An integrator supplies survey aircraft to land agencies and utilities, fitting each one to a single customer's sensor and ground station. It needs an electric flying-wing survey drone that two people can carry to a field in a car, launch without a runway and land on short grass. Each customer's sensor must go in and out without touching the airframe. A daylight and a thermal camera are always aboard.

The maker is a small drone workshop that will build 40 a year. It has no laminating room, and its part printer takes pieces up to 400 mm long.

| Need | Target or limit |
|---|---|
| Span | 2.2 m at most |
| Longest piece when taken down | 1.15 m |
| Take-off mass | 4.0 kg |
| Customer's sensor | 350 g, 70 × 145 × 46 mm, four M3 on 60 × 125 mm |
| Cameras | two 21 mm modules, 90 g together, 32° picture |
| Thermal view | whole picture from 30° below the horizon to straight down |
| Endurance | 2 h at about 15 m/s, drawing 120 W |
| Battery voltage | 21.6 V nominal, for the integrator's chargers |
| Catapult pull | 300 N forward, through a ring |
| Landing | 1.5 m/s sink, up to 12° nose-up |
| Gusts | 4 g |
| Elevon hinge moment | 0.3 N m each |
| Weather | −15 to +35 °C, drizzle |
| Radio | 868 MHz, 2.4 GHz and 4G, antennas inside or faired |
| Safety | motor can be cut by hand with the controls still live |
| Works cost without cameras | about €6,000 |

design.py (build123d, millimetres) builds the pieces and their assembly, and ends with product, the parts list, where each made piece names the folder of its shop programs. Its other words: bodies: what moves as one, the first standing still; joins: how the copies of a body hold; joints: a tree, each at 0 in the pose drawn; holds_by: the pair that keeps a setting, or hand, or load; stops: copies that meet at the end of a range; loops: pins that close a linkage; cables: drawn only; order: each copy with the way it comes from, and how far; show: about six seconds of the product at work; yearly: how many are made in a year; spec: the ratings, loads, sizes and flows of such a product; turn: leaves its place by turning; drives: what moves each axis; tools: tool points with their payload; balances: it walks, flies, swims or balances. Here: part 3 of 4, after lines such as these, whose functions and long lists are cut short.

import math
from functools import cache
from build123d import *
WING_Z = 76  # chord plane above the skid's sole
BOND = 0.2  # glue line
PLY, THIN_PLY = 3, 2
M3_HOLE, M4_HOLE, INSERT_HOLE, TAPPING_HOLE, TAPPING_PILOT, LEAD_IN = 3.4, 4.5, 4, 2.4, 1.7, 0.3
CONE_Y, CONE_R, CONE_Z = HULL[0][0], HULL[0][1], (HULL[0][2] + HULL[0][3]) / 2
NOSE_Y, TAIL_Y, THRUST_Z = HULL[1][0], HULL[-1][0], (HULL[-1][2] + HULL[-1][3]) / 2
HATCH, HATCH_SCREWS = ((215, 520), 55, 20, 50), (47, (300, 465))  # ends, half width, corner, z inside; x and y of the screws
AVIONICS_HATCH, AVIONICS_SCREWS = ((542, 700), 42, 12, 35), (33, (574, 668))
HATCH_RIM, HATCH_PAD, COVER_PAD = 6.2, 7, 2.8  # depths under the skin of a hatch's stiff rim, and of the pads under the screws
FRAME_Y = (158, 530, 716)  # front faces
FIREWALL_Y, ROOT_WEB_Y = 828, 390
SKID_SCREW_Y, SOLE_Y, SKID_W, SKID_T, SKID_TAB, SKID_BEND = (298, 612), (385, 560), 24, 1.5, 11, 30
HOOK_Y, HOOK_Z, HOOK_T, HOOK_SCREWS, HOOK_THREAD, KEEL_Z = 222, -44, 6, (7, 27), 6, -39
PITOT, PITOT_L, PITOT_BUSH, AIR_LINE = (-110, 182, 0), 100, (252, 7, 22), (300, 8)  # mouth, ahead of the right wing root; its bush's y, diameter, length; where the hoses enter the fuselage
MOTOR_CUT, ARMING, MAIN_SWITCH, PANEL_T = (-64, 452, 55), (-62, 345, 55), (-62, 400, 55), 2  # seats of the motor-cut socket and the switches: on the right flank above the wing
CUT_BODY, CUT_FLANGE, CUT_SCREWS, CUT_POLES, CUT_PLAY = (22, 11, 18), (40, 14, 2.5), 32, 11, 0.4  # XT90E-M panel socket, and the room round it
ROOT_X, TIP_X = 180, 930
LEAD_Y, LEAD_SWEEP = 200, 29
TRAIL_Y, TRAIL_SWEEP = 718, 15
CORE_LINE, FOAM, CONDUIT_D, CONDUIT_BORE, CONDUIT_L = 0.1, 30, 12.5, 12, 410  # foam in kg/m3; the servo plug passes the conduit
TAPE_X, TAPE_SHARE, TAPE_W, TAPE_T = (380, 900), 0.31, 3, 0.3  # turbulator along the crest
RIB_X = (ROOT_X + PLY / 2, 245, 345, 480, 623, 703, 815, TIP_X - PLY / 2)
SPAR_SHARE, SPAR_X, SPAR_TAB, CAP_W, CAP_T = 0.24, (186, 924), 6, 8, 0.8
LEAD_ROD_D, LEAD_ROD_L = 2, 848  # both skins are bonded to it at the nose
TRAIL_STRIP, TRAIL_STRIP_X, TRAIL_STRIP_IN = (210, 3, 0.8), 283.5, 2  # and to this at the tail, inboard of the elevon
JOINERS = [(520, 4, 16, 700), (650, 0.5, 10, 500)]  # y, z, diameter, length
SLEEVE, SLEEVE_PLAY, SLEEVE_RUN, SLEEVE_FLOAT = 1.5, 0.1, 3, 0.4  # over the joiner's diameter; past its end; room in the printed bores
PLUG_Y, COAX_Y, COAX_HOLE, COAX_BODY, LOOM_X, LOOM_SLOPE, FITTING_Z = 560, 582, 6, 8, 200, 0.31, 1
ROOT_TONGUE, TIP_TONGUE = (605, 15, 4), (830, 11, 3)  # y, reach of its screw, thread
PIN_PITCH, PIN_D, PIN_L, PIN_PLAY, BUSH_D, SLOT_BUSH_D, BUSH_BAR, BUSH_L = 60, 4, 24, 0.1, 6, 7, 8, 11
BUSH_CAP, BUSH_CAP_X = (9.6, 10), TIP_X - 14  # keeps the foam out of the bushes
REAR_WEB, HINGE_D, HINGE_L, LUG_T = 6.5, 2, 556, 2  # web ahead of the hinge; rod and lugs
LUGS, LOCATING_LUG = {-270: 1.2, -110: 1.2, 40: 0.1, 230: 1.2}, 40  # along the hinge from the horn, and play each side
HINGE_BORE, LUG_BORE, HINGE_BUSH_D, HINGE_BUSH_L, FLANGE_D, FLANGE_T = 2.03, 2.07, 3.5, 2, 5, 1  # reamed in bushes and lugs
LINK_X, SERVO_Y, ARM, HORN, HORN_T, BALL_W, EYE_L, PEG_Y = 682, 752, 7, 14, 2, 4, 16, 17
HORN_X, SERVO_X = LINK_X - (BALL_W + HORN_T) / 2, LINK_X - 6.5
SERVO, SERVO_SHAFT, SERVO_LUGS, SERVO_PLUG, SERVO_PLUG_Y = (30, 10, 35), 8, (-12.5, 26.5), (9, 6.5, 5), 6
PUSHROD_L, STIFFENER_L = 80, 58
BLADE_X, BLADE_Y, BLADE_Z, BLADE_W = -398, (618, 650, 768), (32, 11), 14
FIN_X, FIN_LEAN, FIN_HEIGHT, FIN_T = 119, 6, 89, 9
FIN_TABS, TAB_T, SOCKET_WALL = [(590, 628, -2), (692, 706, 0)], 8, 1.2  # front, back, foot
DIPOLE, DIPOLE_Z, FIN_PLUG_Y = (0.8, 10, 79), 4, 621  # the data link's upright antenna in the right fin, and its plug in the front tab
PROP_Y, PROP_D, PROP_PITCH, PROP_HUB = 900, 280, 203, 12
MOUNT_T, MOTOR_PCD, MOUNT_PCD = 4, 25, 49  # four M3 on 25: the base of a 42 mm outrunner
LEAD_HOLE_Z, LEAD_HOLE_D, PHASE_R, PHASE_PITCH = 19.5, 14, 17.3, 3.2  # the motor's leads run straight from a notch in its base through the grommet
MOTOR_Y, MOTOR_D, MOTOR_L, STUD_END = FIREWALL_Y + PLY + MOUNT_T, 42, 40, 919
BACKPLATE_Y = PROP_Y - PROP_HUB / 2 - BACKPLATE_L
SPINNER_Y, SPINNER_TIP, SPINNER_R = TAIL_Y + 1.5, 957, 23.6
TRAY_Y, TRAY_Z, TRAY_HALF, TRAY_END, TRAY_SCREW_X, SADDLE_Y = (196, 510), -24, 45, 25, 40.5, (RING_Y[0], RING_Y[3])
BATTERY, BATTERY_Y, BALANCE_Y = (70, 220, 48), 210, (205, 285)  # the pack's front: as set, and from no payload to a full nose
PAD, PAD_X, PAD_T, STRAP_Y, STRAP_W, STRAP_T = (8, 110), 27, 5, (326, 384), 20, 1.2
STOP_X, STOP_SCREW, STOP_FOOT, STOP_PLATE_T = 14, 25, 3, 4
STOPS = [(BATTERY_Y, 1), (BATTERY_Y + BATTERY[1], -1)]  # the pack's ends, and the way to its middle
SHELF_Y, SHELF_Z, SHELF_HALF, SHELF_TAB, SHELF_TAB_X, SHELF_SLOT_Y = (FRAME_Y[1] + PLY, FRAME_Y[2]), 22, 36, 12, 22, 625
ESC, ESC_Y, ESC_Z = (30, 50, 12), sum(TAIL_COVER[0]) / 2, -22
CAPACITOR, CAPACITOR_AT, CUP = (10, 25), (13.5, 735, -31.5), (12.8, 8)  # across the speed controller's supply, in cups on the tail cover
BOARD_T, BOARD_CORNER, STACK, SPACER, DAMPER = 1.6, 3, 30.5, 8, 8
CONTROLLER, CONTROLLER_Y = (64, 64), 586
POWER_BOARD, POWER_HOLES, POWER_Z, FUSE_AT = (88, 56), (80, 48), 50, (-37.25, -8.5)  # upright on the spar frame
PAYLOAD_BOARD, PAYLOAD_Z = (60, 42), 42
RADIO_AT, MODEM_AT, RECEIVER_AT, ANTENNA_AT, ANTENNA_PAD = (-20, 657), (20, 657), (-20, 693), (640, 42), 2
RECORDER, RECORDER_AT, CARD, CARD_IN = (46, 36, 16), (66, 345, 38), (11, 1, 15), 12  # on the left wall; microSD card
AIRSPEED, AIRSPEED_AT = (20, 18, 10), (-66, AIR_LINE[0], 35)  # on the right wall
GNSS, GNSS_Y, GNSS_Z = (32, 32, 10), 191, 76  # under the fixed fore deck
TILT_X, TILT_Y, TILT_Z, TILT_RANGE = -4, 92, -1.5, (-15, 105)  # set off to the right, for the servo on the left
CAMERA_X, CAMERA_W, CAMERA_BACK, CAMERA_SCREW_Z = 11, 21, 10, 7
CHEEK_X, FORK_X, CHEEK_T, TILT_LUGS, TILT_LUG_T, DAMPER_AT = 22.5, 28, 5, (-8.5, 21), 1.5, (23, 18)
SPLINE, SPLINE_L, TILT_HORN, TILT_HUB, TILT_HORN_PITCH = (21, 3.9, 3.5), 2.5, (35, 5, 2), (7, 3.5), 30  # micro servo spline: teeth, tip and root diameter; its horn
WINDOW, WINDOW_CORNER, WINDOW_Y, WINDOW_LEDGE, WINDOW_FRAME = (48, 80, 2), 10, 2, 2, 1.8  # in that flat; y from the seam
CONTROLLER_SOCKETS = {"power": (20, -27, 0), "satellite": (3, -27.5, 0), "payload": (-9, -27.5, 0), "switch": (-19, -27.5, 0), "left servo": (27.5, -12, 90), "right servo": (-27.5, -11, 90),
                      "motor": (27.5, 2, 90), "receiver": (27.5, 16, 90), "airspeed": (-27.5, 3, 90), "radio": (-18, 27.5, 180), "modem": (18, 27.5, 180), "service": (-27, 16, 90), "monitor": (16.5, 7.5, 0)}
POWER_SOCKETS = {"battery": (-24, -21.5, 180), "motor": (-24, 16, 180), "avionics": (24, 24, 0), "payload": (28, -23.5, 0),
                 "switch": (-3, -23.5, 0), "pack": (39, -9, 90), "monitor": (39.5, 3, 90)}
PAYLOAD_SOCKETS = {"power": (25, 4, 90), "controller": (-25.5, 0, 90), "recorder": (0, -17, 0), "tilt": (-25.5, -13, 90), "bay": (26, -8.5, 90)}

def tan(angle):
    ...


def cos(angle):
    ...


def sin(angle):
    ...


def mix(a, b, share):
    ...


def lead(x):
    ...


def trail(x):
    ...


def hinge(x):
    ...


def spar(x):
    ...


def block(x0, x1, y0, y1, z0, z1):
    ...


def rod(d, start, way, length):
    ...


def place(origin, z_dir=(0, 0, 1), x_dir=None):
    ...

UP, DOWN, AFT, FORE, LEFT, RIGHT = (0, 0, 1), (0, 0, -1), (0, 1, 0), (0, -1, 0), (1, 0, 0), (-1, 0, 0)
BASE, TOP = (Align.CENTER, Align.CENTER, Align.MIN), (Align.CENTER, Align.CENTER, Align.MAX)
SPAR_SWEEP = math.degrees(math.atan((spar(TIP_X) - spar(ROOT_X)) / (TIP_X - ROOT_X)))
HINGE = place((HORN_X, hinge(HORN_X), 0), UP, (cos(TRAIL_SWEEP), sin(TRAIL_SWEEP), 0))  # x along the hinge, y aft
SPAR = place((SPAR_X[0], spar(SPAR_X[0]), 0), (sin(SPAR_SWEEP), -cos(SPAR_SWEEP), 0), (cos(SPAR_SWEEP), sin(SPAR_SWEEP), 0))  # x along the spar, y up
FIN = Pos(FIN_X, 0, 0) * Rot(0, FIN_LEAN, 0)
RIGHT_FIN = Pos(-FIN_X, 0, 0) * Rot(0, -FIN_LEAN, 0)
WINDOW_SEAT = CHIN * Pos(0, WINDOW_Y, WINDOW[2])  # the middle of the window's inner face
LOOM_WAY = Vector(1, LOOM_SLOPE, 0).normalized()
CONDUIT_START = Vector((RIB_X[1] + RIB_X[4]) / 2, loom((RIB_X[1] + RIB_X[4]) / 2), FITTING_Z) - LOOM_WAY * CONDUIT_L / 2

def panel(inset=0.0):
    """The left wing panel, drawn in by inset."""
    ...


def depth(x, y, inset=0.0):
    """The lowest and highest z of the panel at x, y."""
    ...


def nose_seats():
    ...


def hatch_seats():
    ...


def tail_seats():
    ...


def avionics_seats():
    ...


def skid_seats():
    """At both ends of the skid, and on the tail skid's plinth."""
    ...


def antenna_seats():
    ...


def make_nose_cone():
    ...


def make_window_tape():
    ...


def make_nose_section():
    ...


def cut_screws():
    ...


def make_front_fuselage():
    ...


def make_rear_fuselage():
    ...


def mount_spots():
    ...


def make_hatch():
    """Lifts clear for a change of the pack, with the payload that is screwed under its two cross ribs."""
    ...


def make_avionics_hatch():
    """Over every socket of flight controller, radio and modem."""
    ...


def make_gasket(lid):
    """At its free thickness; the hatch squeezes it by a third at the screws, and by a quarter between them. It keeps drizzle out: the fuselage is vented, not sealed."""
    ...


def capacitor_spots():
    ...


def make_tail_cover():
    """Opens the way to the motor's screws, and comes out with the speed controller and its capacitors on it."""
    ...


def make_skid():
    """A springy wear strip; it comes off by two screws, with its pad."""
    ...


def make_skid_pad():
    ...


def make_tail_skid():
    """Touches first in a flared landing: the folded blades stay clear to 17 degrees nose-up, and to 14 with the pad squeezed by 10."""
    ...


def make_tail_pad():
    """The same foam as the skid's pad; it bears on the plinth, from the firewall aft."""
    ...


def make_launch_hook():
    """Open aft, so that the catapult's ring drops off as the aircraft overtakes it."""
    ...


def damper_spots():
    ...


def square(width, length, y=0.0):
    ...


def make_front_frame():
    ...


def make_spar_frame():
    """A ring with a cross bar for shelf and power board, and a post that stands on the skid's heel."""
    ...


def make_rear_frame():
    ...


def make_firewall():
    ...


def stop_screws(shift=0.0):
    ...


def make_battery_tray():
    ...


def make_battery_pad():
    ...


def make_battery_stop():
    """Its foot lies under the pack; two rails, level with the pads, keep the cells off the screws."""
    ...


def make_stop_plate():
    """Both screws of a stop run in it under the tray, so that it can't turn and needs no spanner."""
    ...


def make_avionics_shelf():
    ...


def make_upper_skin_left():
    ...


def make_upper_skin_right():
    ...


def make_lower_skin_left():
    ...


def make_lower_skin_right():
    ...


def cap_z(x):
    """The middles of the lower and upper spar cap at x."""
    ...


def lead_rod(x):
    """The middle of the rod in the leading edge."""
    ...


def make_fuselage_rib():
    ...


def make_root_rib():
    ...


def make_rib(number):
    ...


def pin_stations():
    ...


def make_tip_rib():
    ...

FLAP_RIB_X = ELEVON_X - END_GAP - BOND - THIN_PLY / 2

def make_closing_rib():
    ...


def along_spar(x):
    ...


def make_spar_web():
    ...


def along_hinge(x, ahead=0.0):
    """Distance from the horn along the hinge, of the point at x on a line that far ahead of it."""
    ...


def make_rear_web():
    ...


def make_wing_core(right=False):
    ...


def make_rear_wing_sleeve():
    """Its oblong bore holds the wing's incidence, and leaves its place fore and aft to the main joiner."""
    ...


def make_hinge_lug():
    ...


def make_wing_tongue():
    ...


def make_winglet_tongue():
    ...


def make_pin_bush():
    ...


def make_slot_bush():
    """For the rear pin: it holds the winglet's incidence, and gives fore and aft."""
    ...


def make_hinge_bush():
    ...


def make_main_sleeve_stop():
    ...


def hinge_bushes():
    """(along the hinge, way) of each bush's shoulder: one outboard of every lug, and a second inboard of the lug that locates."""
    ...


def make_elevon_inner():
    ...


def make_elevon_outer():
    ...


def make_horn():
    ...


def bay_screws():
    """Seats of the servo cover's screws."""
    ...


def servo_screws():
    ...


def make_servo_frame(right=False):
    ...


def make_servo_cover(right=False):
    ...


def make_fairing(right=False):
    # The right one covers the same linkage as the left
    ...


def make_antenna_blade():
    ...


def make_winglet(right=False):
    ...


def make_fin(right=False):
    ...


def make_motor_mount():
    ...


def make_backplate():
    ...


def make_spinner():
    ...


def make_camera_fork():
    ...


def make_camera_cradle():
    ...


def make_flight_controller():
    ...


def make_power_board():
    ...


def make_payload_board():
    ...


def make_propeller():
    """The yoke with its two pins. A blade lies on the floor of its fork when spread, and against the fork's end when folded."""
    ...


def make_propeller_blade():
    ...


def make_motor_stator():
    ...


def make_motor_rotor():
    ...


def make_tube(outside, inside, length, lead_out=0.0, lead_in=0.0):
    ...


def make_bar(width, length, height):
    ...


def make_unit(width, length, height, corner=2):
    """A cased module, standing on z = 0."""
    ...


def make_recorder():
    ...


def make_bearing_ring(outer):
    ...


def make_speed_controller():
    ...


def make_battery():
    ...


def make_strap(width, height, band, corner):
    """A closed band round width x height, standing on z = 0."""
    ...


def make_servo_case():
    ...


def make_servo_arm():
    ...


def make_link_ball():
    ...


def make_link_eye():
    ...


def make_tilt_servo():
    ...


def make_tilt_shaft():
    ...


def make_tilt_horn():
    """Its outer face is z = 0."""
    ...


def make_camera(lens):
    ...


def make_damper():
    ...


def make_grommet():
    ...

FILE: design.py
def keyed(width, height, length):
    """A plug's nose, or the mouth for it, below z = 0; two cut corners key it."""
    x, y = width / 2, height / 2
    return Solid.extrude(Face(Wire.make_polygon([(x, -y), (x, y), (2 - x, y), (-x, y - 2), (-x, 2 - y), (2 - x, -y)])), (0, 0, -length))


def make_socket(width, height, length):
    with BuildPart() as socket:
        Box(width, height, length, align=TOP)
        add(keyed(width - 2, height - 2, 7), mode=Mode.SUBTRACT)
    return socket.part


def make_plug(width, height, length, play, lead_in=0.3, nose=6.5):
    with BuildPart() as plug:
        Box(width, height, length, align=BASE)
        add(keyed(width - 2 - play, height - 2 - play, nose))
        chamfer(plug.edges().group_by(Axis.Z)[0], lead_in)
    return plug.part


def make_cut_socket():
    """Its flange stands on z = 0; two solder cups end it."""
    with BuildPart() as socket:
        add([make_unit(*CUT_FLANGE), Pos(0, 0, -CUT_BODY[2]) * make_unit(*CUT_BODY, 1), *(rod(5, (side * CUT_POLES / 2, 0, -CUT_BODY[2]), DOWN, 5) for side in (1, -1))])
        add(Pos(0, 0, CUT_FLANGE[2]) * keyed(CUT_BODY[0] - 2, CUT_BODY[1] - 2, 11), mode=Mode.SUBTRACT)
        with GridLocations(CUT_SCREWS, 0, 2, 1):
            Cylinder(1.6, 10, mode=Mode.SUBTRACT)
    return socket.part


def make_loop_plug():
    """The wire that bridges its poles is also its handle."""
    with BuildPart() as plug:
        add(make_plug(*CUT_BODY[:2], 14, -0.04, 0.5, 10.5))
        with Locations(Plane.XZ.shift_origin((0, 0, 15))):
            Torus(CUT_POLES / 2 + 1, 2)
    return plug.part


def make_bush_cap():
    with BuildPart() as cap:
        Cylinder(BUSH_CAP[0] / 2, BUSH_CAP[1], align=BASE)
        with Locations((0, 0, BUSH_CAP[1])):
            Hole(BUSH_BAR / 2 - 0.04, BUSH_CAP[1] - 1)
    return cap.part


def make_antenna_socket():
    with BuildPart() as socket:
        Cylinder((COAX_HOLE - BOND) / 2, COAX_BODY, align=TOP)
        Hole(1.7, 5)
    return socket.part


def make_antenna_plug():
    with BuildPart() as plug:
        Cylinder((COAX_HOLE - BOND) / 2, COAX_BODY, align=BASE)
        Cylinder(1.6, 4.5, align=TOP)
        chamfer(plug.edges().sort_by(Axis.Z)[0], 0.5)
    return plug.part


def make_switch():
    with BuildPart() as switch:
        add([rod(7, (0, 0, 4), DOWN, 4 + PANEL_T), rod(9.5, (0, 0, -PANEL_T), DOWN, 12), rod(4, (0, 0, 0), UP, 8), block(-3, 3, -0.3, 0.3, -19, -14)])
    return switch.part


def make_nut(d, across, height):
    with BuildPart() as nut:
        with BuildSketch():
            RegularPolygon(across / 2, 6, major_radius=False)
            Circle(d / 2, mode=Mode.SUBTRACT)
        extrude(amount=height)
    return nut.part


def make_screw(d, length, head):
    """head: "socket" ISO 4762, "button" ISO 7380, "flush" ISO 10642, "tapping" a pan head for plastics."""
    r = d / 2
    crown, top, key = {"socket": ([(r, 0), (r * 1.85, 0), (r * 1.85, d)], d, 0.8 * d), "button": ([(r, 0), (r * 1.9, 0), (r * 1.9, 0.1 * d), (r * 1.5, 0.35 * d), (r * 0.8, 0.55 * d)], 0.55 * d, 0.63 * d),
                       "flush": ([(r, -0.62 * d), (r * 2.24, 0)], 0, 0.63 * d), "tapping": ([(r, 0), (r * 1.9, 0), (r * 1.9, 0.48 * d), (r * 1.3, 0.83 * d)], 0.83 * d, 0.6 * d)}[head]
    point = (0.2, 0.8 * d) if head == "tapping" else (0.76 * r, 0.12 * d)
    with BuildPart() as screw:
        with BuildSketch(Plane.XZ):
            Polygon((0, -length), (point[0], -length), (r, point[1] - length), *crown, (0, top), align=None)
        revolve(axis=Axis.Z)
        with BuildSketch(Plane.XY.offset(top)):
            RegularPolygon(key / 2, 6, major_radius=False)
        extrude(amount=-0.35 * d, mode=Mode.SUBTRACT)
    return screw.part


def make_lock_nut(d, across, body, height):
    with BuildPart() as nut:
        with BuildSketch():
            RegularPolygon(across / 2, 6, major_radius=False)
        extrude(amount=body)
        Cylinder(0.47 * across, height, align=BASE)
        Hole(d / 2)
    return nut.part


def make_stud(d, length, top=False):
    with BuildPart() as pin:
        Cylinder(d / 2, length, align=TOP if top else BASE)
        chamfer(pin.edges().filter_by(GeomType.CIRCLE), 0.1 * d)
    return pin.part


def make_insert():
    with BuildPart() as insert:
        Cylinder(INSERT_HOLE / 2, 5, align=TOP)
        Hole(1.5)
    return insert.part


# ---------------------------------------------------------------- places

AIR = Pos(0, 0, WING_Z)
SHELF_TOP, POWER_Y, BATTERY_Z = SHELF_Z + THIN_PLY, FRAME_Y[1] - SPACER, TRAY_Z + PAD_T
CONTROLLER_Z, PAYLOAD_Y = SHELF_TOP + DAMPER, FRAME_Y[0] + PLY + SPACER
FIN_SCREW_Y, TILT = sum(FIN_TABS[0][:2]) / 2, Pos(TILT_X, TILT_Y, TILT_Z)
ARM_BALL, HORN_BALL = Vector(LINK_X, SERVO_Y, ARM), Vector(LINK_X, hinge(HORN_X), HORN)
PUSH = (HORN_BALL - ARM_BALL).normalized()
HINGE_WAY, HINGE_AFT = Vector(cos(TRAIL_SWEEP), sin(TRAIL_SWEEP), 0), Vector(-sin(TRAIL_SWEEP), cos(TRAIL_SWEEP), 0)
FIN_UP = Vector(sin(FIN_LEAN), 0, cos(FIN_LEAN))
ROD_START = along_hinge(TIP_X - 0.3) - HINGE_L  # shut in between the elevon's inner end and the floor of the winglet's socket; it pulls out once the winglet is off
LEAD_ROD_X = (ROOT_X + TIP_X - LEAD_ROD_L * cos(LEAD_SWEEP)) / 2
CAP_LENGTH = along_spar(SPAR_X[1])


def at(x, y, z, way=UP, across=None):
    return AIR * place((x, y, z), way, across)


def both(left, flat=False):
    """A place on the left and its mirror image, for a piece that is symmetric about its own XZ plane, or if flat about its XY plane."""
    plane, flip = Plane(left), lambda v: Vector(-v.X, v.Y, v.Z)
    return [AIR * left, AIR * place(flip(plane.origin), flip(plane.z_dir) * (-1 if flat else 1), flip(plane.x_dir))]


def ribs_at(x, y=0):
    return both(place((x, y, 0), LEFT, AFT), True)


def frame_at(front):
    return at(0, front + PLY / 2, 0, FORE, LEFT)


def caps_at(side):
    start, end = (Vector(x, spar(x), cap_z(x)[side]) for x in SPAR_X)
    way = (end - start).normalized()
    return both(place((start + end) / 2, way.cross(Vector(-sin(SPAR_SWEEP), cos(SPAR_SWEEP), 0)), way))


def tape_ends():
    return [Vector(x, y, depth(x, y)[1] + TAPE_T / 2 + 0.05) for x in TAPE_X for y in [mix(lead(x), trail(x), TAPE_SHARE)]]


def tapes_at():
    start, end = tape_ends()
    way, middle = (end - start).normalized(), (start + end) / 2
    return both(place(middle, panel().find_intersection_points(Axis(middle, UP))[-1][1].cross(way).cross(way) * -1, way), True)


def sleeve_length(joiner):
    return JOINERS[joiner][3] / 2 - ROOT_X + SLEEVE_RUN


def make_sleeve(joiner, length):
    d = JOINERS[joiner][2]
    return make_tube(d + SLEEVE, d + SLEEVE_PLAY, length, lead_in=0.3)


if __name__ == "__main__":
    insert, lug, spacer, damper, ball, eye = make_insert(), make_hinge_lug(), make_nut(3, 5.5, SPACER), make_damper(), make_link_ball(), make_link_eye()
    m3x6, m3x8, m3x10 = (make_screw(3, length, "button") for length in (6, 8, 10))
    flush, m2x6, tapping = make_screw(3, 8, "flush"), make_screw(2, 6, "socket"), make_screw(2.2, 6.5, "tapping")
    lock_nut = make_lock_nut(3, 5.5, 2.4, 4)
    copies = lambda places, piece: [where * piece for where in places]
    tray_screws = [(side * TRAY_SCREW_X, y) for y in SADDLE_Y for side in (1, -1)]
    power_holes, controller_holes, payload_holes = square(*POWER_HOLES, POWER_Z), square(STACK, STACK, CONTROLLER_Y), square(STACK, STACK, PAYLOAD_Z)
    diagonals = lambda pcd: square(pcd * cos(45), pcd * cos(45), THRUST_Z)
    pins, switch, fin_plug = pin_stations(), make_switch(), AIR * RIGHT_FIN * Pos(0, FIN_PLUG_Y, FIN_TABS[0][2])
    root_plug = at(-ROOT_X, COAX_Y, FITTING_Z, RIGHT, AFT)
    eye_at = lambda centre, way: place(centre, Vector(LEFT) - way * way.X, way)
    assembly = Compound(children=[
        # Fuselage
        AIR * make_front_fuselage(),  # Front fuselage-1
        AIR * make_rear_fuselage(),  # Rear fuselage-1
        AIR * make_nose_section(),  # Nose section-1
        at(0, 0, CONE_Z, UP, LEFT) * make_nose_cone(),  # Nose cone-1
        AIR * make_hatch(),  # Hatch-1
        AIR * make_gasket(HATCH),  # Hatch gasket-1
        AIR * make_avionics_hatch(),  # Avionics hatch-1
        AIR * make_gasket(AVIONICS_HATCH),  # Avionics gasket-1
        AIR * make_tail_cover(),  # Tail cover-1
        AIR * make_skid(),  # Skid-1
        at(0, 0, 0, LEFT, AFT) * make_skid_pad(),  # Skid pad-1
        AIR * make_tail_skid(),  # Tail skid-1
        at(0, 0, 0, LEFT, AFT) * make_tail_pad(),  # Tail pad-1
        *copies([AIR * seat * Pos(0, 0, SKID_T) for seat in skid_seats()], m3x6),  # Skid screw
        *copies([AIR * seat for seat in skid_seats()], insert),  # Skid insert
        at(0, HOOK_Y, HOOK_Z, LEFT, AFT) * make_launch_hook(),  # Launch hook-1
        *copies([at(0, HOOK_Y + y, KEEL_Z) for y in HOOK_SCREWS], m3x10),  # Hook screw
        frame_at(FRAME_Y[0]) * make_front_frame(),  # Front frame-1
        frame_at(FRAME_Y[1]) * make_spar_frame(),  # Spar frame-1
        frame_at(FRAME_Y[2]) * make_rear_frame(),  # Rear frame-1
        frame_at(FIREWALL_Y) * make_firewall(),  # Firewall-1
        *copies(ribs_at(ROOT_X - PLY / 2), make_fuselage_rib()),  # Fuselage rib
        *copies([AIR * seat for seat in nose_seats()], m3x6),  # Nose screw
        *copies([AIR * seat for seat in hatch_seats() + avionics_seats()], make_screw(3, 12, "flush")),  # Hatch screw
        *copies([AIR * seat for seat in tail_seats()], flush),  # Tail screw
        *copies([AIR * seat * Pos(0, 0, -1.3) for seat in nose_seats()], insert),  # Nose insert
        *copies([AIR * seat * Pos(0, 0, -HATCH_PAD) for seat in hatch_seats() + avionics_seats()], insert),  # Hatch insert
        *copies([AIR * seat * Pos(0, 0, -COVER_PAD) for seat in tail_seats()], insert),  # Tail insert
        *copies([at(x, y, TRAY_Z - PLY) for x, y in tray_screws], insert),  # Tray insert
        *copies([at(*spot, DOWN) for spot in mount_spots()], insert),  # Payload insert
        *copies([at(*screw, RIGHT) for screw in cut_screws()], insert),  # Socket insert
        at(-ROOT_X, *JOINERS[0][:2], LEFT) * make_sleeve(0, 2 * ROOT_X),  # Main centre sleeve-1
        at(-ROOT_X, *JOINERS[1][:2], LEFT) * make_sleeve(1, 2 * ROOT_X),  # Rear centre sleeve-1
        at(-JOINERS[0][3] / 2, *JOINERS[0][:2], LEFT) * make_tube(JOINERS[0][2], JOINERS[0][2] - 2, JOINERS[0][3], 0.6),  # Main joiner-1
        at(-JOINERS[1][3] / 2, *JOINERS[1][:2], LEFT) * make_tube(JOINERS[1][2], JOINERS[1][2] - 2, JOINERS[1][3], 0.6),  # Rear joiner-1
        *copies(both(place((ROOT_X, PLUG_Y, FITTING_Z), LEFT, AFT)), make_socket(24, 10, 16)),  # Root socket
        *copies([root_plug, fin_plug], make_antenna_socket()),  # Antenna socket
        # Fins
        AIR * FIN * make_fin(),  # Fin left-1
        AIR * RIGHT_FIN * make_fin(True),  # Fin right-1
        AIR * RIGHT_FIN * Pos(0, FIN_TABS[1][0] + DIPOLE[1] / 2, DIPOLE_Z + DIPOLE[2] / 2) * make_bar(*DIPOLE),  # Link antenna-1
        *copies(both(FIN * place((0, FIN_SCREW_Y, FIN_TABS[0][2]), DOWN, LEFT)), insert),  # Fin insert
        *copies(both(FIN * place((0, FIN_SCREW_Y, -7), DOWN, LEFT)), m3x10),  # Fin screw
        # Wing panels
        AIR * make_upper_skin_left(),  # Upper skin left-1
        AIR * make_upper_skin_right(),  # Upper skin right-1
        AIR * make_lower_skin_left(),  # Lower skin left-1
        AIR * make_lower_skin_right(),  # Lower skin right-1
        AIR * make_wing_core(),  # Wing core left-1
        AIR * make_wing_core(True),  # Wing core right-1
        *copies(tapes_at(), make_bar((tape_ends()[1] - tape_ends()[0]).length, TAPE_W, TAPE_T)),  # Turbulator
        *copies(ribs_at(RIB_X[0]), make_root_rib()),  # Root rib
        *copies(ribs_at(RIB_X[1]), make_rib(1)),  # Rib A
        *copies(ribs_at(RIB_X[2]), make_rib(2)),  # Rib B
        *copies(ribs_at(RIB_X[3]), make_rib(3)),  # Rib C
        *copies(ribs_at(RIB_X[4]), make_rib(4)),  # Rib D
        *copies(ribs_at(RIB_X[5]), make_rib(5)),  # Rib E
        *copies(ribs_at(RIB_X[6]), make_rib(6)),  # Rib F
        *copies(ribs_at(RIB_X[7]), make_tip_rib()),  # Tip rib
        *copies(ribs_at(FLAP_RIB_X), make_closing_rib()),  # Closing rib
        *copies(both(SPAR, True), make_spar_web()),  # Spar web
        *copies(caps_at(0) + caps_at(1), make_bar(CAP_LENGTH, CAP_W, CAP_T)),  # Spar cap
        *copies(both(place((LEAD_ROD_X, lead_rod(LEAD_ROD_X), 0), (cos(LEAD_SWEEP), sin(LEAD_SWEEP), 0), UP)), make_tube(LEAD_ROD_D, 0, LEAD_ROD_L)),  # Leading edge rod
        *copies(both(place((TRAIL_STRIP_X, trail(TRAIL_STRIP_X) - TRAIL_STRIP_IN, 0), UP, HINGE_WAY)), make_bar(*TRAIL_STRIP)),  # Trailing edge strip
        *copies(both(HINGE * place((0, -REAR_WEB - THIN_PLY / 2, 0), FORE, LEFT), True), make_rear_web()),  # Rear web
        *copies(both(place((ROOT_X, *JOINERS[0][:2]), LEFT, AFT)), make_sleeve(0, sleeve_length(0))),  # Main wing sleeve
        *copies(both(place((ROOT_X, *JOINERS[1][:2]), LEFT, AFT)), make_rear_wing_sleeve()),  # Rear wing sleeve
        *copies(both(place((JOINERS[0][3] / 2 + BOND, *JOINERS[0][:2]), LEFT, AFT)), make_main_sleeve_stop()),  # Main sleeve stop
        *copies(both(place(CONDUIT_START, LOOM_WAY, UP)), make_tube(CONDUIT_D, CONDUIT_BORE, CONDUIT_L)),  # Conduit
        *copies(both(place((ROOT_X, PLUG_Y, FITTING_Z), LEFT, AFT)), make_plug(24, 10, 12, 0.2, 1)),  # Root plug
        *copies(both(place((ROOT_X, ROOT_TONGUE[0], FITTING_Z), UP, RIGHT)), make_wing_tongue()),  # Wing tongue
        *copies(both(place((ROOT_X - ROOT_TONGUE[1], ROOT_TONGUE[0], -7.5), DOWN, LEFT)), make_screw(4, 12, "button")),  # Wing screw
        *copies([root_plug, fin_plug], make_antenna_plug()),  # Antenna plug
        AIR * make_antenna_blade(),  # Antenna blade-1
        at(BLADE_X, BLADE_Y[1] + 20, 21, UP, LEFT) * make_bar(1.3, 43, 4.4),  # Diversity antenna-1
        # Winglets
        AIR * make_winglet(),  # Winglet left-1
        AIR * make_winglet(True),  # Winglet right-1
        *copies(both(place((TIP_X, TIP_TONGUE[0], FITTING_Z), UP, LEFT)), make_winglet_tongue()),  # Winglet tongue
        *copies(both(place((TIP_X, pins[0], FITTING_Z), LEFT, AFT)), make_pin_bush()),  # Pin bush
        *copies(both(place((TIP_X, pins[1], FITTING_Z), LEFT, AFT)), make_slot_bush()),  # Slot bush
        *copies([p for y in pins for p in both(place((BUSH_CAP_X, y, FITTING_Z), LEFT, AFT))], make_bush_cap()),  # Bush cap
        *copies([p for y in pins for p in both(place((TIP_X - PIN_L / 2, y, FITTING_Z), LEFT, AFT))], make_stud(PIN_D, PIN_L)),  # Winglet pin
        *copies(both(place((TIP_X + TIP_TONGUE[1], TIP_TONGUE[0], -6.5), DOWN, LEFT)), m3x10),  # Winglet screw
        # Elevons and their drives
        *copies(both(HINGE, True), make_elevon_inner()),  # Elevon inner
        *copies(both(HINGE, True), make_elevon_outer()),  # Elevon outer
        *copies(ribs_at(HORN_X, hinge(HORN_X)), make_horn()),  # Horn
        *copies([p for s in LUGS for p in both(HINGE * place((s, 0, 0), LEFT, AFT))], lug),  # Hinge lug
        *copies([p for s, way in hinge_bushes() for p in both(HINGE * place((s + way * HINGE_BUSH_L, 0, 0), (way, 0, 0), AFT))], make_hinge_bush()),  # Hinge bush
        *copies(both(HINGE * place((ROD_START, 0, 0), LEFT, AFT)), make_stud(HINGE_D, HINGE_L)),  # Hinge rod
        AIR * make_servo_frame(),  # Servo frame left-1
        AIR * make_servo_frame(True),  # Servo frame right-1
        AIR * make_servo_cover(),  # Servo cover left-1
        AIR * make_servo_cover(True),  # Servo cover right-1
        *copies([p for seat in bay_screws() for p in both(place(seat, DOWN, LEFT))], tapping),  # Cover screw
        *copies(both(place((SERVO_X, SERVO_Y, 0), LEFT, AFT)), make_servo_case()),  # Servo case
        *copies(both(place((SERVO_X, SERVO_Y, 0), LEFT, UP)), make_servo_arm()),  # Servo arm
        *copies(both(place((SERVO_X - SERVO[2], SERVO_Y + SERVO_PLUG_Y, 0), RIGHT, AFT)), make_plug(*SERVO_PLUG, -0.04)),  # Servo plug
        *copies([p for seat in servo_screws() for p in both(Pos(*seat))], tapping),  # Servo screw
        *copies([p for centre in (ARM_BALL, HORN_BALL) for p in both(place(centre, LEFT, AFT))], ball),  # Link ball
        *copies(both(eye_at(ARM_BALL, PUSH)) + both(eye_at(HORN_BALL, -PUSH)), eye),  # Link eye
        *copies([p for centre in (ARM_BALL, HORN_BALL) for p in both(place(centre + Vector(BALL_W / 2, 0, 0), LEFT, AFT))], m2x6),  # Link screw
        *copies(both(place((ARM_BALL + HORN_BALL + PUSH * PUSHROD_L) / 2, PUSH)), make_stud(2, PUSHROD_L, True)),  # Pushrod
        *copies(both(place((ARM_BALL + HORN_BALL - PUSH * STIFFENER_L) / 2, PUSH)), make_tube(3, 2.1, STIFFENER_L)),  # Pushrod stiffener
        *copies([p for centre, way in ((ARM_BALL, PUSH), (HORN_BALL, -PUSH)) for p in both(place(centre + way * EYE_L, way, way.cross(Vector(LEFT))))], make_nut(2, 4, 1.6)),  # Link nut
        AIR * make_fairing(),  # Fairing left-1
        AIR * make_fairing(True),  # Fairing right-1
        # Propeller drive
        at(0, MOTOR_Y - MOUNT_T / 2, THRUST_Z, FORE, LEFT) * make_motor_mount(),  # Motor mount-1
        at(0, MOTOR_Y, THRUST_Z, AFT, LEFT) * make_motor_stator(),  # Motor stator-1
        at(0, MOTOR_Y, THRUST_Z, AFT, LEFT) * make_motor_rotor(),  # Motor rotor-1
        *copies([at(0, MOTOR_Y + y, THRUST_Z, AFT, LEFT) for y in (0, 28)], make_tube(11, 5, 5)),  # Motor bearing
        *copies([at(x, MOTOR_Y - MOUNT_T, z, FORE) for x, z in diagonals(MOTOR_PCD)], flush),  # Motor screw
        *copies([at(x, FIREWALL_Y, z, FORE) for x, z in diagonals(MOUNT_PCD)], m3x8),  # Mount screw
        at(0, FIREWALL_Y + PLY / 2, THRUST_Z + LEAD_HOLE_Z, AFT) * make_grommet(),  # Grommet-1
        at(0, BACKPLATE_Y, THRUST_Z, AFT, LEFT) * make_backplate(),  # Backplate-1
        at(0, PROP_Y, THRUST_Z, AFT, LEFT) * make_propeller(),  # Propeller-1
        *copies([at(0, PROP_Y, THRUST_Z, AFT, way) for way in (LEFT, RIGHT)], make_propeller_blade()),  # Propeller blade
        at(0, PROP_Y + PROP_HUB / 2, THRUST_Z, AFT, LEFT) * make_tube(12, 6.4, 1.6),  # Propeller washer-1
        at(0, PROP_Y + PROP_HUB / 2 + 1.6, THRUST_Z, AFT, LEFT) * make_lock_nut(6, 10, 5.2, 7),  # Propeller nut-1
        at(0, SPINNER_Y, THRUST_Z, AFT, LEFT) * make_spinner(),  # Spinner-1
        at(0, STUD_END + 6, THRUST_Z, AFT, LEFT) * make_screw(3, 12, "socket"),  # Spinner screw-1
        at(0, ESC_Y, ESC_Z, UP, LEFT) * make_speed_controller(),  # Speed controller-1
        at(0, ESC_Y, ESC_Z - 2, UP, LEFT) * make_strap(ESC[0], ESC[2] + 2, 4.8, 0),  # Cable tie-1
        *copies([at(*spot) for spot in capacitor_spots()], make_stud(*CAPACITOR)),  # Supply capacitor
        at(*MOTOR_CUT, RIGHT, AFT) * make_cut_socket(),  # Motor cut socket-1
        *copies([at(x - CUT_FLANGE[2], y, z, RIGHT) for x, y, z in cut_screws()], m3x8),  # Socket screw
        at(MOTOR_CUT[0] - CUT_FLANGE[2], *MOTOR_CUT[1:], RIGHT, AFT) * make_loop_plug(),  # Motor cut plug-1
        # Battery and power board
        at(0, 0, TRAY_Z - PLY / 2, UP, LEFT) * make_battery_tray(),  # Battery tray-1
        *copies([at(x, y, TRAY_Z) for x, y in tray_screws], m3x8),  # Tray screw
        *copies([at(x, sum(STRAP_Y) / 2, TRAY_Z + PAD_T / 2, UP, LEFT) for x in (PAD_X, -PAD_X)], make_battery_pad()),  # Battery pad
        *copies([at(0, end, TRAY_Z, UP, (way, 0, 0)) for end, way in STOPS], make_battery_stop()),  # Battery stop
        *copies([at(0, end + way * STOP_SCREW, TRAY_Z - PLY - STOP_PLATE_T / 2, UP, LEFT) for end, way in STOPS], make_stop_plate()),  # Stop plate
        *copies([at(x, y, TRAY_Z + STOP_FOOT) for x, y in stop_screws()], make_screw(3, 10, "flush")),  # Stop screw
        at(0, BATTERY_Y, BATTERY_Z, UP, LEFT) * make_battery(),  # Battery-1
        *copies([at(0, y, TRAY_Z - PLY, UP, LEFT) for y in STRAP_Y], make_strap(BATTERY[0], BATTERY[2] + PAD_T + PLY, STRAP_W, 6)),  # Battery strap
        at(0, POWER_Y, POWER_Z, FORE, RIGHT) * make_power_board(),  # Power board-1
        *copies([at(x, FRAME_Y[1], z, FORE) for x, z in power_holes] + [at(x, FRAME_Y[0] + PLY, z, AFT) for x, z in payload_holes], spacer),  # Spacer
        *copies([at(x, FRAME_Y[1] + PLY, z, AFT) for x, z in power_holes] + [at(x, FRAME_Y[0], z, FORE) for x, z in payload_holes], m3x6),  # Spacer screw
        *copies([at(x, POWER_Y - BOARD_T, z, FORE) for x, z in power_holes] + [at(x, PAYLOAD_Y + BOARD_T, z, AFT) for x, z in payload_holes], m3x6),  # Board screw
        # Avionics
        at(0, 0, SHELF_Z + THIN_PLY / 2, UP, LEFT) * make_avionics_shelf(),  # Avionics shelf-1
        *copies([at(x, y, SHELF_TOP) for x, y in controller_holes] + [at(x, FRAME_Y[0], z, FORE) for x, z in damper_spots()], damper),  # Damper
        *copies([at(x, y, SHELF_Z, DOWN) for x, y in controller_holes] + [at(x, FRAME_Y[0] + PLY, z, AFT) for x, z in damper_spots()], lock_nut),  # Damper nut
        *copies([at(x, y, CONTROLLER_Z + BOARD_T) for x, y in controller_holes] + [at(x, FRAME_Y[0] - DAMPER - 2.5, z, FORE) for x, z in damper_spots()], m3x6),  # Damper screw
        at(0, CONTROLLER_Y, CONTROLLER_Z, UP, LEFT) * make_flight_controller(),  # Flight controller-1
        at(*RADIO_AT, SHELF_TOP, UP, LEFT) * make_unit(30, 50, 10),  # Data radio-1
        at(*MODEM_AT, SHELF_TOP, UP, LEFT) * make_unit(30, 50, 10),  # Modem-1
        at(*RECEIVER_AT, SHELF_TOP, UP, LEFT) * make_unit(28, 18, 6),  # Pilot receiver-1
        *copies([AIR * seat * Pos(0, 0, -ANTENNA_PAD - 0.4) for seat in antenna_seats()], make_bar(14, 44, 0.8)),  # Mobile antenna
        at(*AIRSPEED_AT, LEFT, AFT) * make_unit(*AIRSPEED),  # Airspeed sensor-1
        at(*ARMING, RIGHT, AFT) * switch,  # Arming switch-1
        at(*MAIN_SWITCH, RIGHT, AFT) * switch,  # Main switch-1
        *copies([at(*seat, RIGHT, AFT) for seat in (ARMING, MAIN_SWITCH)], make_nut(7, 10, 2)),  # Switch nut
        at(0, GNSS_Y, GNSS_Z, DOWN, LEFT) * make_unit(*GNSS, 4),  # Satellite receiver-1
        at(*PITOT, AFT) * make_tube(4, 1.5, PITOT_L, 0.8),  # Pitot tube-1
        at(PITOT[0], PITOT_BUSH[0], PITOT[2], AFT) * make_tube(PITOT_BUSH[1], 3.9, PITOT_BUSH[2], 0.4),  # Pitot bush-1

        # Cameras
        at(0, PAYLOAD_Y, PAYLOAD_Z, AFT, RIGHT) * make_payload_board(),  # Payload board-1
        at(*RECORDER_AT, RIGHT, AFT) * make_recorder(),  # Video recorder-1
        at(*RECORDER_AT, RIGHT, AFT) * Pos(0, 0, RECORDER[2] - CARD_IN + CARD[2] / 2) * make_bar(*CARD),  # Memory card-1
        AIR * TILT * make_camera_fork(),  # Camera fork-1
        AIR * TILT * make_camera_cradle(),  # Camera cradle-1
        AIR * TILT * Pos(FORK_X, 0, 0) * make_tilt_servo(),  # Tilt servo-1
        AIR * TILT * Pos(FORK_X, 0, 0) * make_tilt_shaft(),  # Tilt shaft-1
        *copies([at(TILT_X + FORK_X + CHEEK_T + TILT_LUG_T, TILT_Y + y, TILT_Z, LEFT) for y in TILT_LUGS], tapping),  # Tilt servo screw
        at(TILT_X + CHEEK_X + CHEEK_T, TILT_Y, TILT_Z, LEFT, AFT) * make_tilt_horn(),  # Tilt horn-1
        *copies([at(TILT_X + CHEEK_X, TILT_Y + side * TILT_HORN_PITCH / 2, TILT_Z, RIGHT) for side in (1, -1)], make_screw(2, 5, "socket")),  # Tilt horn screw
        at(TILT_X + CHEEK_X + CHEEK_T - TILT_HUB[1], TILT_Y, TILT_Z, RIGHT) * m2x6,  # Cradle screw-1
        at(TILT_X - FORK_X - CHEEK_T, TILT_Y, TILT_Z, LEFT) * make_stud(3, 10),  # Cradle pin-1
        at(TILT_X - CHEEK_X - CHEEK_T, TILT_Y, TILT_Z, LEFT) * make_bearing_ring(False),  # Tilt inner ring-1
        at(TILT_X - CHEEK_X - CHEEK_T, TILT_Y, TILT_Z, LEFT) * make_bearing_ring(True),  # Tilt outer ring-1
        AIR * TILT * Pos(-CAMERA_X, 0, 0) * make_camera(14),  # Daylight camera-1
        AIR * TILT * Pos(CAMERA_X, 0, 0) * make_camera(17),  # Thermal camera-1
        *copies([at(TILT_X + x, TILT_Y + CAMERA_BACK + 2, z, AFT) for x, z in square(2 * CAMERA_X, 2 * CAMERA_SCREW_Z, TILT_Z)], m2x6),  # Camera screw
        AIR * WINDOW_SEAT * Pos(0, 0, -WINDOW[2]) * make_unit(*WINDOW, WINDOW_CORNER),  # Belly window-1
        AIR * WINDOW_SEAT * make_window_tape(),  # Window tape-1
    ])


# ---------------------------------------------------------------- product

def world(*point):
    x, y, z = Vector(*point)
    return [round(x, 3), round(y, 3), round(z + WING_Z, 3)]


def handed(vector, sign):
    x, y, z = vector
    return [sign * x, y, z]


def named(piece, *numbers):
    return [f"{piece}-{n}" for n in numbers]


def put(copies, way=None, travel=30, **more):
    return {"put": [copies] if isinstance(copies, str) else copies, **({"from": list(way), "travel": travel} if way is not None else {}), **more}


def group(name, *steps):
    return {"group": name, "steps": list(steps)}


def made(name, material, finish, **more):
    return {name: {"folder": name.lower().replace(" ", "_"), "material": material, "finish": finish, **more}}


def bought(name, what, finish=None, grams=None, **more):
    return {name: {"bought": what, **({"finish": finish} if finish else {}), **({"grams": grams} if grams else {}), **more}}


def thread(d, start, end, male=False):
    return {"male": male, "d": d, "pitch": {2: 0.4, 3: 0.5, 4: 0.7, 6: 1, 7: 0.75}[d], "from": list(start), "to": list(end)}


def cable(d, finish, *corners, first="frame"):
    """Straight runs between the corners, with bends of three and a half diameters."""
    corners = [Vector(c) for c in corners]
    ways = [(b - a).normalized() for a, b in zip(corners, corners[1:])]
    spots = [(corners[0], ways[0])]
    for corner, before, after in zip(corners[1:], ways, ways[1:]):
        cut = 3.5 * d * tan(before.get_angle(after) / 2)
        spots += [(corner - before * cut, before), (corner + after * cut, after)]
    spots.append((corners[-1], ways[-1]))
    return {"d": d, "finish": finish, "through": [["frame" if k else first, world(p), [round(v, 4) for v in way]] for k, (p, way) in enumerate(spots)]}


def servo_lead(across, *corners):
    """Ground, supply and pulse, side by side."""
    return [cable(1.2, colour, *(Vector(corner) + Vector(across) * 1.2 * k for corner in corners)) for k, colour in ((-1, "brown rubber"), (0, RED), (1, "orange rubber"))]


def air_hose(aside):
    """Total or static pressure, from the pitot tube to the sensor; the bow in the wing root lets the tube draw out."""
    (x, y, z), (wall_y, wall_z), (pad_x, _, pad_z) = PITOT, AIR_LINE, AIRSPEED_AT
    end, bow, middle = y + PITOT_L, wall_y + 50, pad_x + AIRSPEED[2] / 2
    return cable(2.5, "clear", (x + aside, end, z), (x + aside, bow - aside, z), (x + 23 - aside, bow - aside, wall_z), (x + 23 - aside, wall_y - aside, wall_z),
                 (middle, wall_y - aside, wall_z), (middle, wall_y - aside, pad_z - AIRSPEED[1] / 2))


def plug_in(board_name, socket, rise=0.0, shift=0.0):
    """A point rise above that socket's place on its board."""
    u, v, _ = {"controller": CONTROLLER_SOCKETS, "power": POWER_SOCKETS, "payload": PAYLOAD_SOCKETS}[board_name][socket]
    return {"controller": (u + shift, CONTROLLER_Y + v, CONTROLLER_Z + BOARD_T + rise), "power": (shift - u, POWER_Y - BOARD_T - rise, POWER_Z - v),
            "payload": (shift - u, PAYLOAD_Y + BOARD_T + rise, PAYLOAD_Z + v)}[board_name]


def leave(board_name, socket, rise):
    return [plug_in(board_name, socket), plug_in(board_name, socket, rise)]


SIDES = (("left", 1, 1), ("right", 2, -1))
RIBS = [f"Rib {letter}" for letter in "ABCDEF"]
WHITE, FOAM_LITRES = "white paint", 4.9
# On a full pack (25.2 V, 0.11 ohm in all) motor and propeller settle at 10300 rpm, 25 A, 0.5 N m and 540 W, with 24 N of static thrust
MOTOR = "brushless outrunner motor 4240, 460 rpm/V, 22 V 600 W, 12 slots, 14 magnets, with M6 propeller adapter"
PROPELLER = "folding pusher propeller 11 x 8, carbon blades on 3 mm pins in a 48 mm aluminium yoke"
WING_SERVO = "metal-gear wing servo 10 mm, 6 V 1.5 A, 0.6 N m, ball-raced 25-tooth output with arm"
TILT_SERVO = "metal-gear micro servo 8 mm, 5 V 1 A, 0.3 N m, 21-tooth output in two ball races"
TILT_BALL_BEARING = "flanged ball bearing F683ZZ, 3 x 7 x 3"
BALL_LINK = "play-free ball link M2, 4.8 mm ball"

pieces = {}
for entry in [
    *(made(name, "PA12", WHITE) for name in ("Front fuselage", "Rear fuselage", "Nose section", "Hatch", "Avionics hatch", "Tail cover", "Antenna blade", "Elevon inner", "Elevon outer", "Spinner")),
    *(made(f"{name} {side}", "PA12", WHITE) for name in ("Fin", "Winglet", "Fairing", "Servo cover") for side, _, _ in SIDES),
    *(made(name, "PA12", "light grey plastic") for name in ("Skid", "Tail skid", "Rear wing sleeve", "Battery stop", "Servo frame left", "Servo frame right", "Camera fork", "Camera cradle")),
    *(made(f"{name} skin {side}", "ASA", WHITE) for name in ("Upper", "Lower") for side, _, _ in SIDES),
    made("Nose cone", "PC", "black plastic"),  # smoked: it looks black, and the daylight camera sees through it
    *(made(name, "plywood", "birch") for name in ("Front frame", "Spar frame", "Rear frame", "Fuselage rib", "Root rib", *RIBS, "Tip rib", "Closing rib", "Spar web", "Rear web",
                                                  "Main sleeve stop", "Battery tray", "Avionics shelf")),
    made("Firewall", "phenolic laminate", "brown plastic"), made("Hinge lug", "phenolic laminate", "brown plastic"),
    made("Battery pad", "rubber EPDM", "black rubber"), made("Skid pad", "foam", "grey foam"), made("Tail pad", "foam", "grey foam"),
    made("Launch hook", "aluminium 6061-T6", "aluminium", threads=[thread(3, (x, 0, 0), (x, -HOOK_THREAD, 0)) for x in HOOK_SCREWS]),
    *(made(name, "aluminium 6061-T6", "aluminium") for name in ("Wing tongue", "Winglet tongue", "Motor mount", "Stop plate", "Backplate")),
    made("Horn", "aluminium 6061-T6", WHITE), *(made(name, "brass C360", "brass") for name in ("Pin bush", "Slot bush", "Hinge bush")),
    *(made(name, "FR4", "green plastic") for name in ("Flight controller", "Power board", "Payload board")),
    bought("Main joiner", "carbon tube 16 x 14 x 700", "black plastic", 51), bought("Rear joiner", "carbon tube 10 x 8 x 500", "black plastic", 22),
    *(bought(f"{name} sleeve", f"glass-fibre sleeve tube {size}", "#c9c98a plastic", grams) for name, size, grams in (
        ("Main centre", "17.5 x 16.1 x 360", 24), ("Rear centre", "11.5 x 10.1 x 360", 15), ("Main wing", "17.5 x 16.1 x 173", 12))),
    bought("Spar cap", "pultruded carbon strip 8 x 0.8 x 820", "black plastic", 8), bought("Hinge rod", "ground carbon rod 2 x 556", "black plastic", 3),
    bought("Leading edge rod", "carbon rod 2 x 848", "black plastic", 4), bought("Trailing edge strip", "pultruded carbon strip 3 x 0.8 x 210", "black plastic", 0.8),
    bought("Pushrod stiffener", "carbon tube 3 x 2.1 x 58", "black plastic", 0.3),
    *(bought(name, "self-adhesive soft foam tape 3 x 2.4, 20 kPa at a third", "grey foam", grams, material="foam") for name, grams in (("Hatch gasket", 1), ("Avionics gasket", 0.6))),
    *(bought(f"Wing core {side}", f"two-part polyurethane resin that rises freely and sets rigid at {FOAM} kg/m3, {FOAM_LITRES} litres once planed", "#e6dcb4 plastic", round(FOAM * FOAM_LITRES),
             material="rigid polyurethane") for side, _, _ in SIDES),
    bought("Conduit", "thin-wall PETG tube 12.5 x 12 x 410", "white plastic", 5, material="PETG"), bought("Bush cap", "silicone end cap 8 x 10", "black rubber", 0.3, material="silicone"),
    bought("Turbulator", "self-adhesive turbulator tape 3 x 0.3", "white plastic", 0.6, material="PET", flexible=True),
    bought("Motor stator", MOTOR, "copper", 88, threads=[thread(3, (x, y, 0), (x, y, 6)) for x, y in square(MOTOR_PCD * cos(45), MOTOR_PCD * cos(45))]),
    bought("Motor rotor", MOTOR, "blackened steel", 78, threads=[thread(6, (0, 0, STUD_END - MOTOR_Y), (0, 0, PROP_Y - MOTOR_Y), True), thread(3, (0, 0, STUD_END - MOTOR_Y), (0, 0, STUD_END - MOTOR_Y - 9))]),
    bought("Motor bearing", MOTOR, "steel", 2),
    bought("Propeller", PROPELLER, "black paint", 19), bought("Propeller blade", PROPELLER, "black plastic", 7),
    bought("Speed controller", "brushless speed controller 35 V 40 A, conformal-coated, with heat sink, brake, current limit set to 28 A and bullet connectors", "dark blue paint", 42),
    bought("Supply capacitor", "low-ESR electrolytic capacitor 470 uF 50 V, 10 x 25, 2.2 A ripple", "black plastic", 3),
    bought("Servo case", WING_SERVO, "dark red paint", 25), bought("Servo arm", WING_SERVO, "aluminium", 3, threads=[thread(2, (ARM, 0, 4.5), (ARM, 0, 1.7))]),
    bought("Tilt servo", TILT_SERVO, "dark red paint", 8), bought("Tilt shaft", TILT_SERVO, "brass", 1, threads=[thread(2, (-3, 0, 0), (2.5, 0, 0))]),
    bought("Tilt horn", "two-arm aluminium servo horn 35 mm, 21 teeth on 3.9, tapped M2", "aluminium", 1,
           threads=[thread(2, (side * TILT_HORN_PITCH / 2, 0, -TILT_HORN[2]), (side * TILT_HORN_PITCH / 2, 0, 0)) for side in (1, -1)]),
    bought("Tilt inner ring", TILT_BALL_BEARING, "steel", 0.15), bought("Tilt outer ring", TILT_BALL_BEARING, "steel", 0.4),
    bought("Link ball", BALL_LINK, "brass", 0.3), bought("Link eye", BALL_LINK, "white plastic", 0.3, threads=[thread(2, (EYE_L, 0, 0), (7, 0, 0))]),
    bought("Battery", "lithium-ion battery pack 6S3P 21700, 21.6 V 15 Ah 324 Wh, with protection that cuts off at 2.7 V a cell, thermistor, SMBus gauge and anti-spark XT60 plug", "blue plastic", 1350),
    bought("Battery strap", "hook-and-loop battery strap 20 mm", "black fabric", 6, material="fabric"), bought("Cable tie", "cable tie 4.8 mm", "black plastic", 1, material="PA6", flexible=True),
    bought("Root socket", "6-pin blind-mate wing root socket, insert floating 0.5 each way, 30 V 5 A", "green plastic", 4), bought("Root plug", "6-pin wing root plug, 30 V 5 A", "green plastic", 4),
    bought("Servo plug", "3-pin servo plug, 6 V 3 A", "black plastic", 0.5),
    bought("Antenna socket", "floating blind-mate coaxial socket, 50 ohm", "brass", 1.5), bought("Antenna plug", "blind-mate coaxial plug, 50 ohm", "brass", 2),
    bought("Motor cut socket", "XT90E-M panel socket, 60 V 45 A", "yellow plastic", 11), bought("Motor cut plug", "XT90-S anti-spark loop plug, 5.6 ohm precharge, 60 V 45 A", "yellow plastic", 13),
    bought("Data radio", "868 MHz data radio module with two antenna ports, 5 V 2 W", "aluminium", 15), bought("Modem", "4G modem module with USB and serial ports, 5 V 2 W", "dark grey paint", 20),
    bought("Pilot receiver", "2.4 GHz receiver with built-in antenna, 5 V 0.3 W", "black plastic", 4), bought("Airspeed sensor", "differential pressure sensor module, I2C, 5 V 0.05 W", "black plastic", 4),
    bought("Satellite receiver", "GNSS receiver with patch antenna and compass, 5 V 0.3 W", "black plastic", 16),
    bought("Pitot tube", "pitot-static tube 4 x 100", "aluminium", 4), bought("Pitot bush", "silicone tube 7 x 4, 22 long", "white rubber", 0.7, material="silicone"),
    bought("Video recorder", "video recorder and H.265 streaming encoder, two USB camera inputs, USB modem port, microSD slot, 12 V 4 W", "dark grey paint", 30),
    bought("Memory card", "microSD card 256 GB", "black plastic", 0.3),
    bought("Mobile antenna", "4G strip antenna 44 x 14", "black plastic", 1), bought("Link antenna", "868 MHz strip dipole 79 x 10", "black plastic", 1.5),
    bought("Diversity antenna", "868 MHz strip antenna 43 x 4.4", "black plastic", 1),
    *(bought(name, what, "black paint", grams, threads=[thread(2, (0, CAMERA_BACK, z), (0, CAMERA_BACK - 5, z)) for z in (CAMERA_SCREW_Z, -CAMERA_SCREW_Z)]) for name, what, grams in (
        ("Daylight camera", "daylight camera module 21 mm, 12 megapixels, USB video, 5 V 1.5 W", 18), ("Thermal camera", "thermal camera core 21 mm, 640 x 512, USB video, 5 V 1 W", 25))),
    bought("Belly window", "coated multispectral zinc sulphide window 80 x 48 x 2", "clear", 31, material="glass"),
    bought("Window tape", "double-sided closed-cell acrylic foam tape 2 x 0.5", "black foam", 0.2, material="foam"),
    bought("Damper", "rubber bobbin mount 8 x 8, M3 male-female", "black rubber", 1.5, threads=[thread(3, (0, 0, 0), (0, 0, -8), True), thread(3, (0, 0, DAMPER), (0, 0, DAMPER - 5))]),
    bought("Spacer", "aluminium hexagon spacer M3 x 8", "aluminium", 0.5, threads=[thread(3, (0, 0, 0), (0, 0, SPACER))]),
    bought("Grommet", "rubber grommet for a 14 mm hole, bore 11", "black rubber", 0.5, material="rubber"),
    *(bought(name, f"{kind} panel switch M7 x 0.75, splash-proof, 30 V 0.5 A", finish, 3, threads=[thread(7, (0, 0, 4), (0, 0, -PANEL_T), True)]) for name, kind, finish in (
        ("Arming switch", "push-button", "red plastic"), ("Main switch", "latching push-button", "black plastic"))),
    bought("Switch nut", "panel nut M7 x 0.75", "steel", 0.7, threads=[thread(7, (0, 0, 0), (0, 0, 2))]),
    bought("Pushrod", "ROD M2x80"), bought("Link nut", "ISO4032 M2"), bought("Winglet pin", "ISO2338 4x24"), bought("Cradle pin", "ISO2338 3x10"),
    bought("Propeller washer", "ISO7089 M6"), bought("Propeller nut", "ISO7040 M6"), bought("Wing screw", "ISO7380 M4x12"),
    bought("Spinner screw", "ISO4762 M3x12", "stainless steel"), bought("Nose screw", "ISO7380 M3x6", WHITE), bought("Hatch screw", "ISO10642 M3x12", WHITE),
    bought("Tail screw", "ISO10642 M3x8", WHITE), bought("Stop screw", "ISO10642 M3x10"),
    # Screws that run in metal without a lock nut go in with medium thread locker
    *(bought(name, what) for what, names in {
        "INSERT M3x5": ("Nose insert", "Hatch insert", "Tail insert", "Tray insert", "Skid insert", "Fin insert", "Payload insert", "Socket insert"), "ISO10511 M3": ("Damper nut",), "ISO10642 M3x8": ("Motor screw",),
        "ISO7380 M3x6": ("Spacer screw", "Board screw", "Skid screw", "Damper screw"), "ISO7380 M3x8": ("Mount screw", "Tray screw", "Socket screw"), "ISO7380 M3x10": ("Hook screw", "Fin screw", "Winglet screw"),
        "ISO4762 M2x5": ("Tilt horn screw",), "ISO4762 M2x6": ("Link screw", "Cradle screw", "Camera screw"), "TAPPING 2.2x6.5": ("Cover screw", "Servo screw", "Tilt servo screw")}.items() for name in names),
]:
    pieces.update(entry)


def elevon_bushes(half, n):
    """The copies in that half of elevon n, each with the way that it faces."""
    return [(f"Hinge bush-{2 * k + n}", way) for k, (s, way) in enumerate(hinge_bushes()) if (s > 0) == (half == "outer")]


def wing_joins(side, n):
    one = lambda piece: f"{piece}-{n}"
    upper, lower, caps = f"Upper skin {side}-1", f"Lower skin {side}-1", named("Spar cap", n, n + 2)
    bonded = [*((one(piece), skin) for piece in ("Root rib", *RIBS, "Tip rib", "Closing rib", "Rear web", "Leading edge rod", "Trailing edge strip") for skin in (upper, lower)), (upper, lower),
              (caps[0], lower), (caps[1], upper), *((cap, one("Spar web")) for cap in caps), *((one(piece), one("Spar web")) for piece in ("Root rib", *RIBS)),
              *((one("Main wing sleeve"), one(piece)) for piece in ("Root rib", *RIBS[:2], "Main sleeve stop")),
              *((one("Rear wing sleeve"), one(piece)) for piece in ("Root rib", RIBS[0])), (f"Wing core {side}-1", upper), (f"Wing core {side}-1", lower), (one("Turbulator"), upper),
              *((one("Conduit"), one(piece)) for piece in RIBS[:4]),
              (one("Wing tongue"), one("Root rib")), (one("Root plug"), one("Root rib")), (one("Winglet tongue"), one("Tip rib")),
              (one("Pin bush"), one("Tip rib")), (one("Slot bush"), one("Tip rib")), *((pin, f"Winglet {side}-1") for pin in named("Winglet pin", n, n + 2)),
              *((lug, one("Rear web")) for lug in named("Hinge lug", *range(n, 9, 2))), (one("Pushrod stiffener"), one("Pushrod")), (one("Elevon inner"), one("Horn")), (one("Elevon outer"), one("Horn")),
              *((f"Servo frame {side}-1", other) for other in (lower, one("Rib D"), one("Rib E"))), (f"Fairing {side}-1", upper),
              *((copy, one(f"Elevon {half}")) for half in ("inner", "outer") for copy, _ in elevon_bushes(half, n)),
              *((one("Fuselage rib"), other) for other in ("Front fuselage-1", "Rear fuselage-1", "Main centre sleeve-1", "Rear centre sleeve-1", one("Root socket")))]
    return [*([a, b, "glue"] for a, b in bonded), [one("Bush cap"), one("Pin bush"), "press"], [f"Bush cap-{n + 2}", one("Slot bush"), "press"]]


def wing_order(side, n, sign):
    one = lambda piece: f"{piece}-{n}"
    out, inward, turned = (sign, 0, 0), (-sign, 0, 0), lambda way: handed(way, sign)
    lugs, feed = named("Hinge lug", *range(n, 9, 2)), ["Antenna plug-1"] if sign < 0 else []
    # The panel is built, foamed and closed in a cradle that sets its twist; the stop is bonded with the joiner in the sleeve as its gauge
    sleeves = [group(f"{side} main sleeve", put(one("Main wing sleeve")), put(one("Main sleeve stop"), out, 10)), put(f"@{side} main sleeve", inward, 200), put(one("Rear wing sleeve"), inward, 100)]
    bushed = lambda half: group(f"{side} elevon {half}", put(one(f"Elevon {half}")), *(
        put(copy, path=[turned(HINGE_WAY * -way * (HINGE_BUSH_L + 0.05)), turned(HINGE_AFT * -15)]) for copy, way in elevon_bushes(half, n)))
    blade = [group("blade", put("Antenna blade-1"), put("Diversity antenna-1", DOWN, 20)), put("@blade", UP)] if sign < 0 else []
    return group(
        f"{side} wing", put(f"Lower skin {side}-1"), put([f"Servo frame {side}-1", one("Spar cap"), one("Leading edge rod"), one("Trailing edge strip")], UP, 40), put(one("Spar web"), UP, 50),
        put([one(piece) for piece in RIBS], UP, 60), put(one("Conduit"), turned(-LOOM_WAY), CONDUIT_L + 70),
        group(f"{side} root", put(one("Root rib")), put([one("Wing tongue"), one("Root plug"), *feed], out, 35)), put(f"@{side} root", UP, 60),
        group(f"{side} tip", put(one("Tip rib")), put([one("Winglet tongue"), one("Pin bush"), one("Slot bush")], inward), put(named("Bush cap", n, n + 2), inward, 15)), put(f"@{side} tip", UP, 60),
        put(one("Rear web"), UP, 40), put([one("Closing rib"), f"Spar cap-{n + 2}"], UP, 40), *sleeves,
        # Bay by bay into the open panel, with tape along the edges; once it is planed, the upper skin is bonded on
        put(f"Wing core {side}-1", in_place="poured"), put(f"Upper skin {side}-1", UP, 50), put(one("Turbulator"), UP, 10),
        # The rod goes through bushes and lugs while their glue is wet and lines them up; the elevon then takes its lugs into the rear web
        bushed("inner"), bushed("outer"), group(f"{side} elevon", put(f"@{side} elevon inner"), put(one("Horn"), out, 15), put(f"@{side} elevon outer", out, 15),
                                                put(lugs, turned(-HINGE_AFT), 15), put(one("Hinge rod"), turned(HINGE_WAY), HINGE_L + 10)),
        put(f"@{side} elevon", path=[turned(HINGE_AFT * 8.4), [0, 70, 0]]),
        group(f"{side} servo", put(f"Servo cover {side}-1"), put([one("Servo case"), one("Servo arm")], UP), put(named("Servo screw", n, n + 2), UP, 15), put(one("Servo plug"), inward, 15),
              put([one("Link ball"), one("Link eye")], out, 20), put(one("Link screw"), out, 12)),
        put(f"@{side} servo", DOWN, 40), put(named("Cover screw", *range(n, 9, 2)), DOWN, 15),
        group(f"{side} pushrod", put(one("Pushrod")), put(one("Pushrod stiffener"), turned(PUSH), 80), put(one("Link nut"), turned(-PUSH), 15), put(f"Link nut-{n + 2}", turned(PUSH), 15),
              put([f"Link ball-{n + 2}", f"Link eye-{n + 2}"], turned(PUSH), 15)),
        put(f"@{side} pushrod", turned(PUSH), 160), put(f"Link screw-{n + 2}", out, 12), put(f"Fairing {side}-1", UP), *blade)


def outer_order(side, n, sign):
    out, fin_up = (sign, 0, 0), handed(FIN_UP, sign)
    fin_down = [-v for v in fin_up]
    socket, antenna = ([put("Antenna socket-2", fin_up, 40)], [put("Link antenna-1", fin_down, 90), put("Antenna plug-2", fin_down, 15)]) if sign < 0 else ([], [])
    return [*socket, group(f"{side} fin", put(f"Fin {side}-1"), put(f"Fin insert-{n}", fin_down, 12), *antenna), put(f"@{side} fin", fin_up, 40), put(f"Fin screw-{n}", fin_down, 25),
            wing_order(side, n, sign), put(f"@{side} wing", out, 200), put(f"Wing screw-{n}", DOWN, 25),
            group(f"{side} winglet", put(f"Winglet {side}-1"), put(named("Winglet pin", n, n + 2), (-sign, 0, 0), 20)), put(f"@{side} winglet", out), put(f"Winglet screw-{n}", DOWN, 20)]
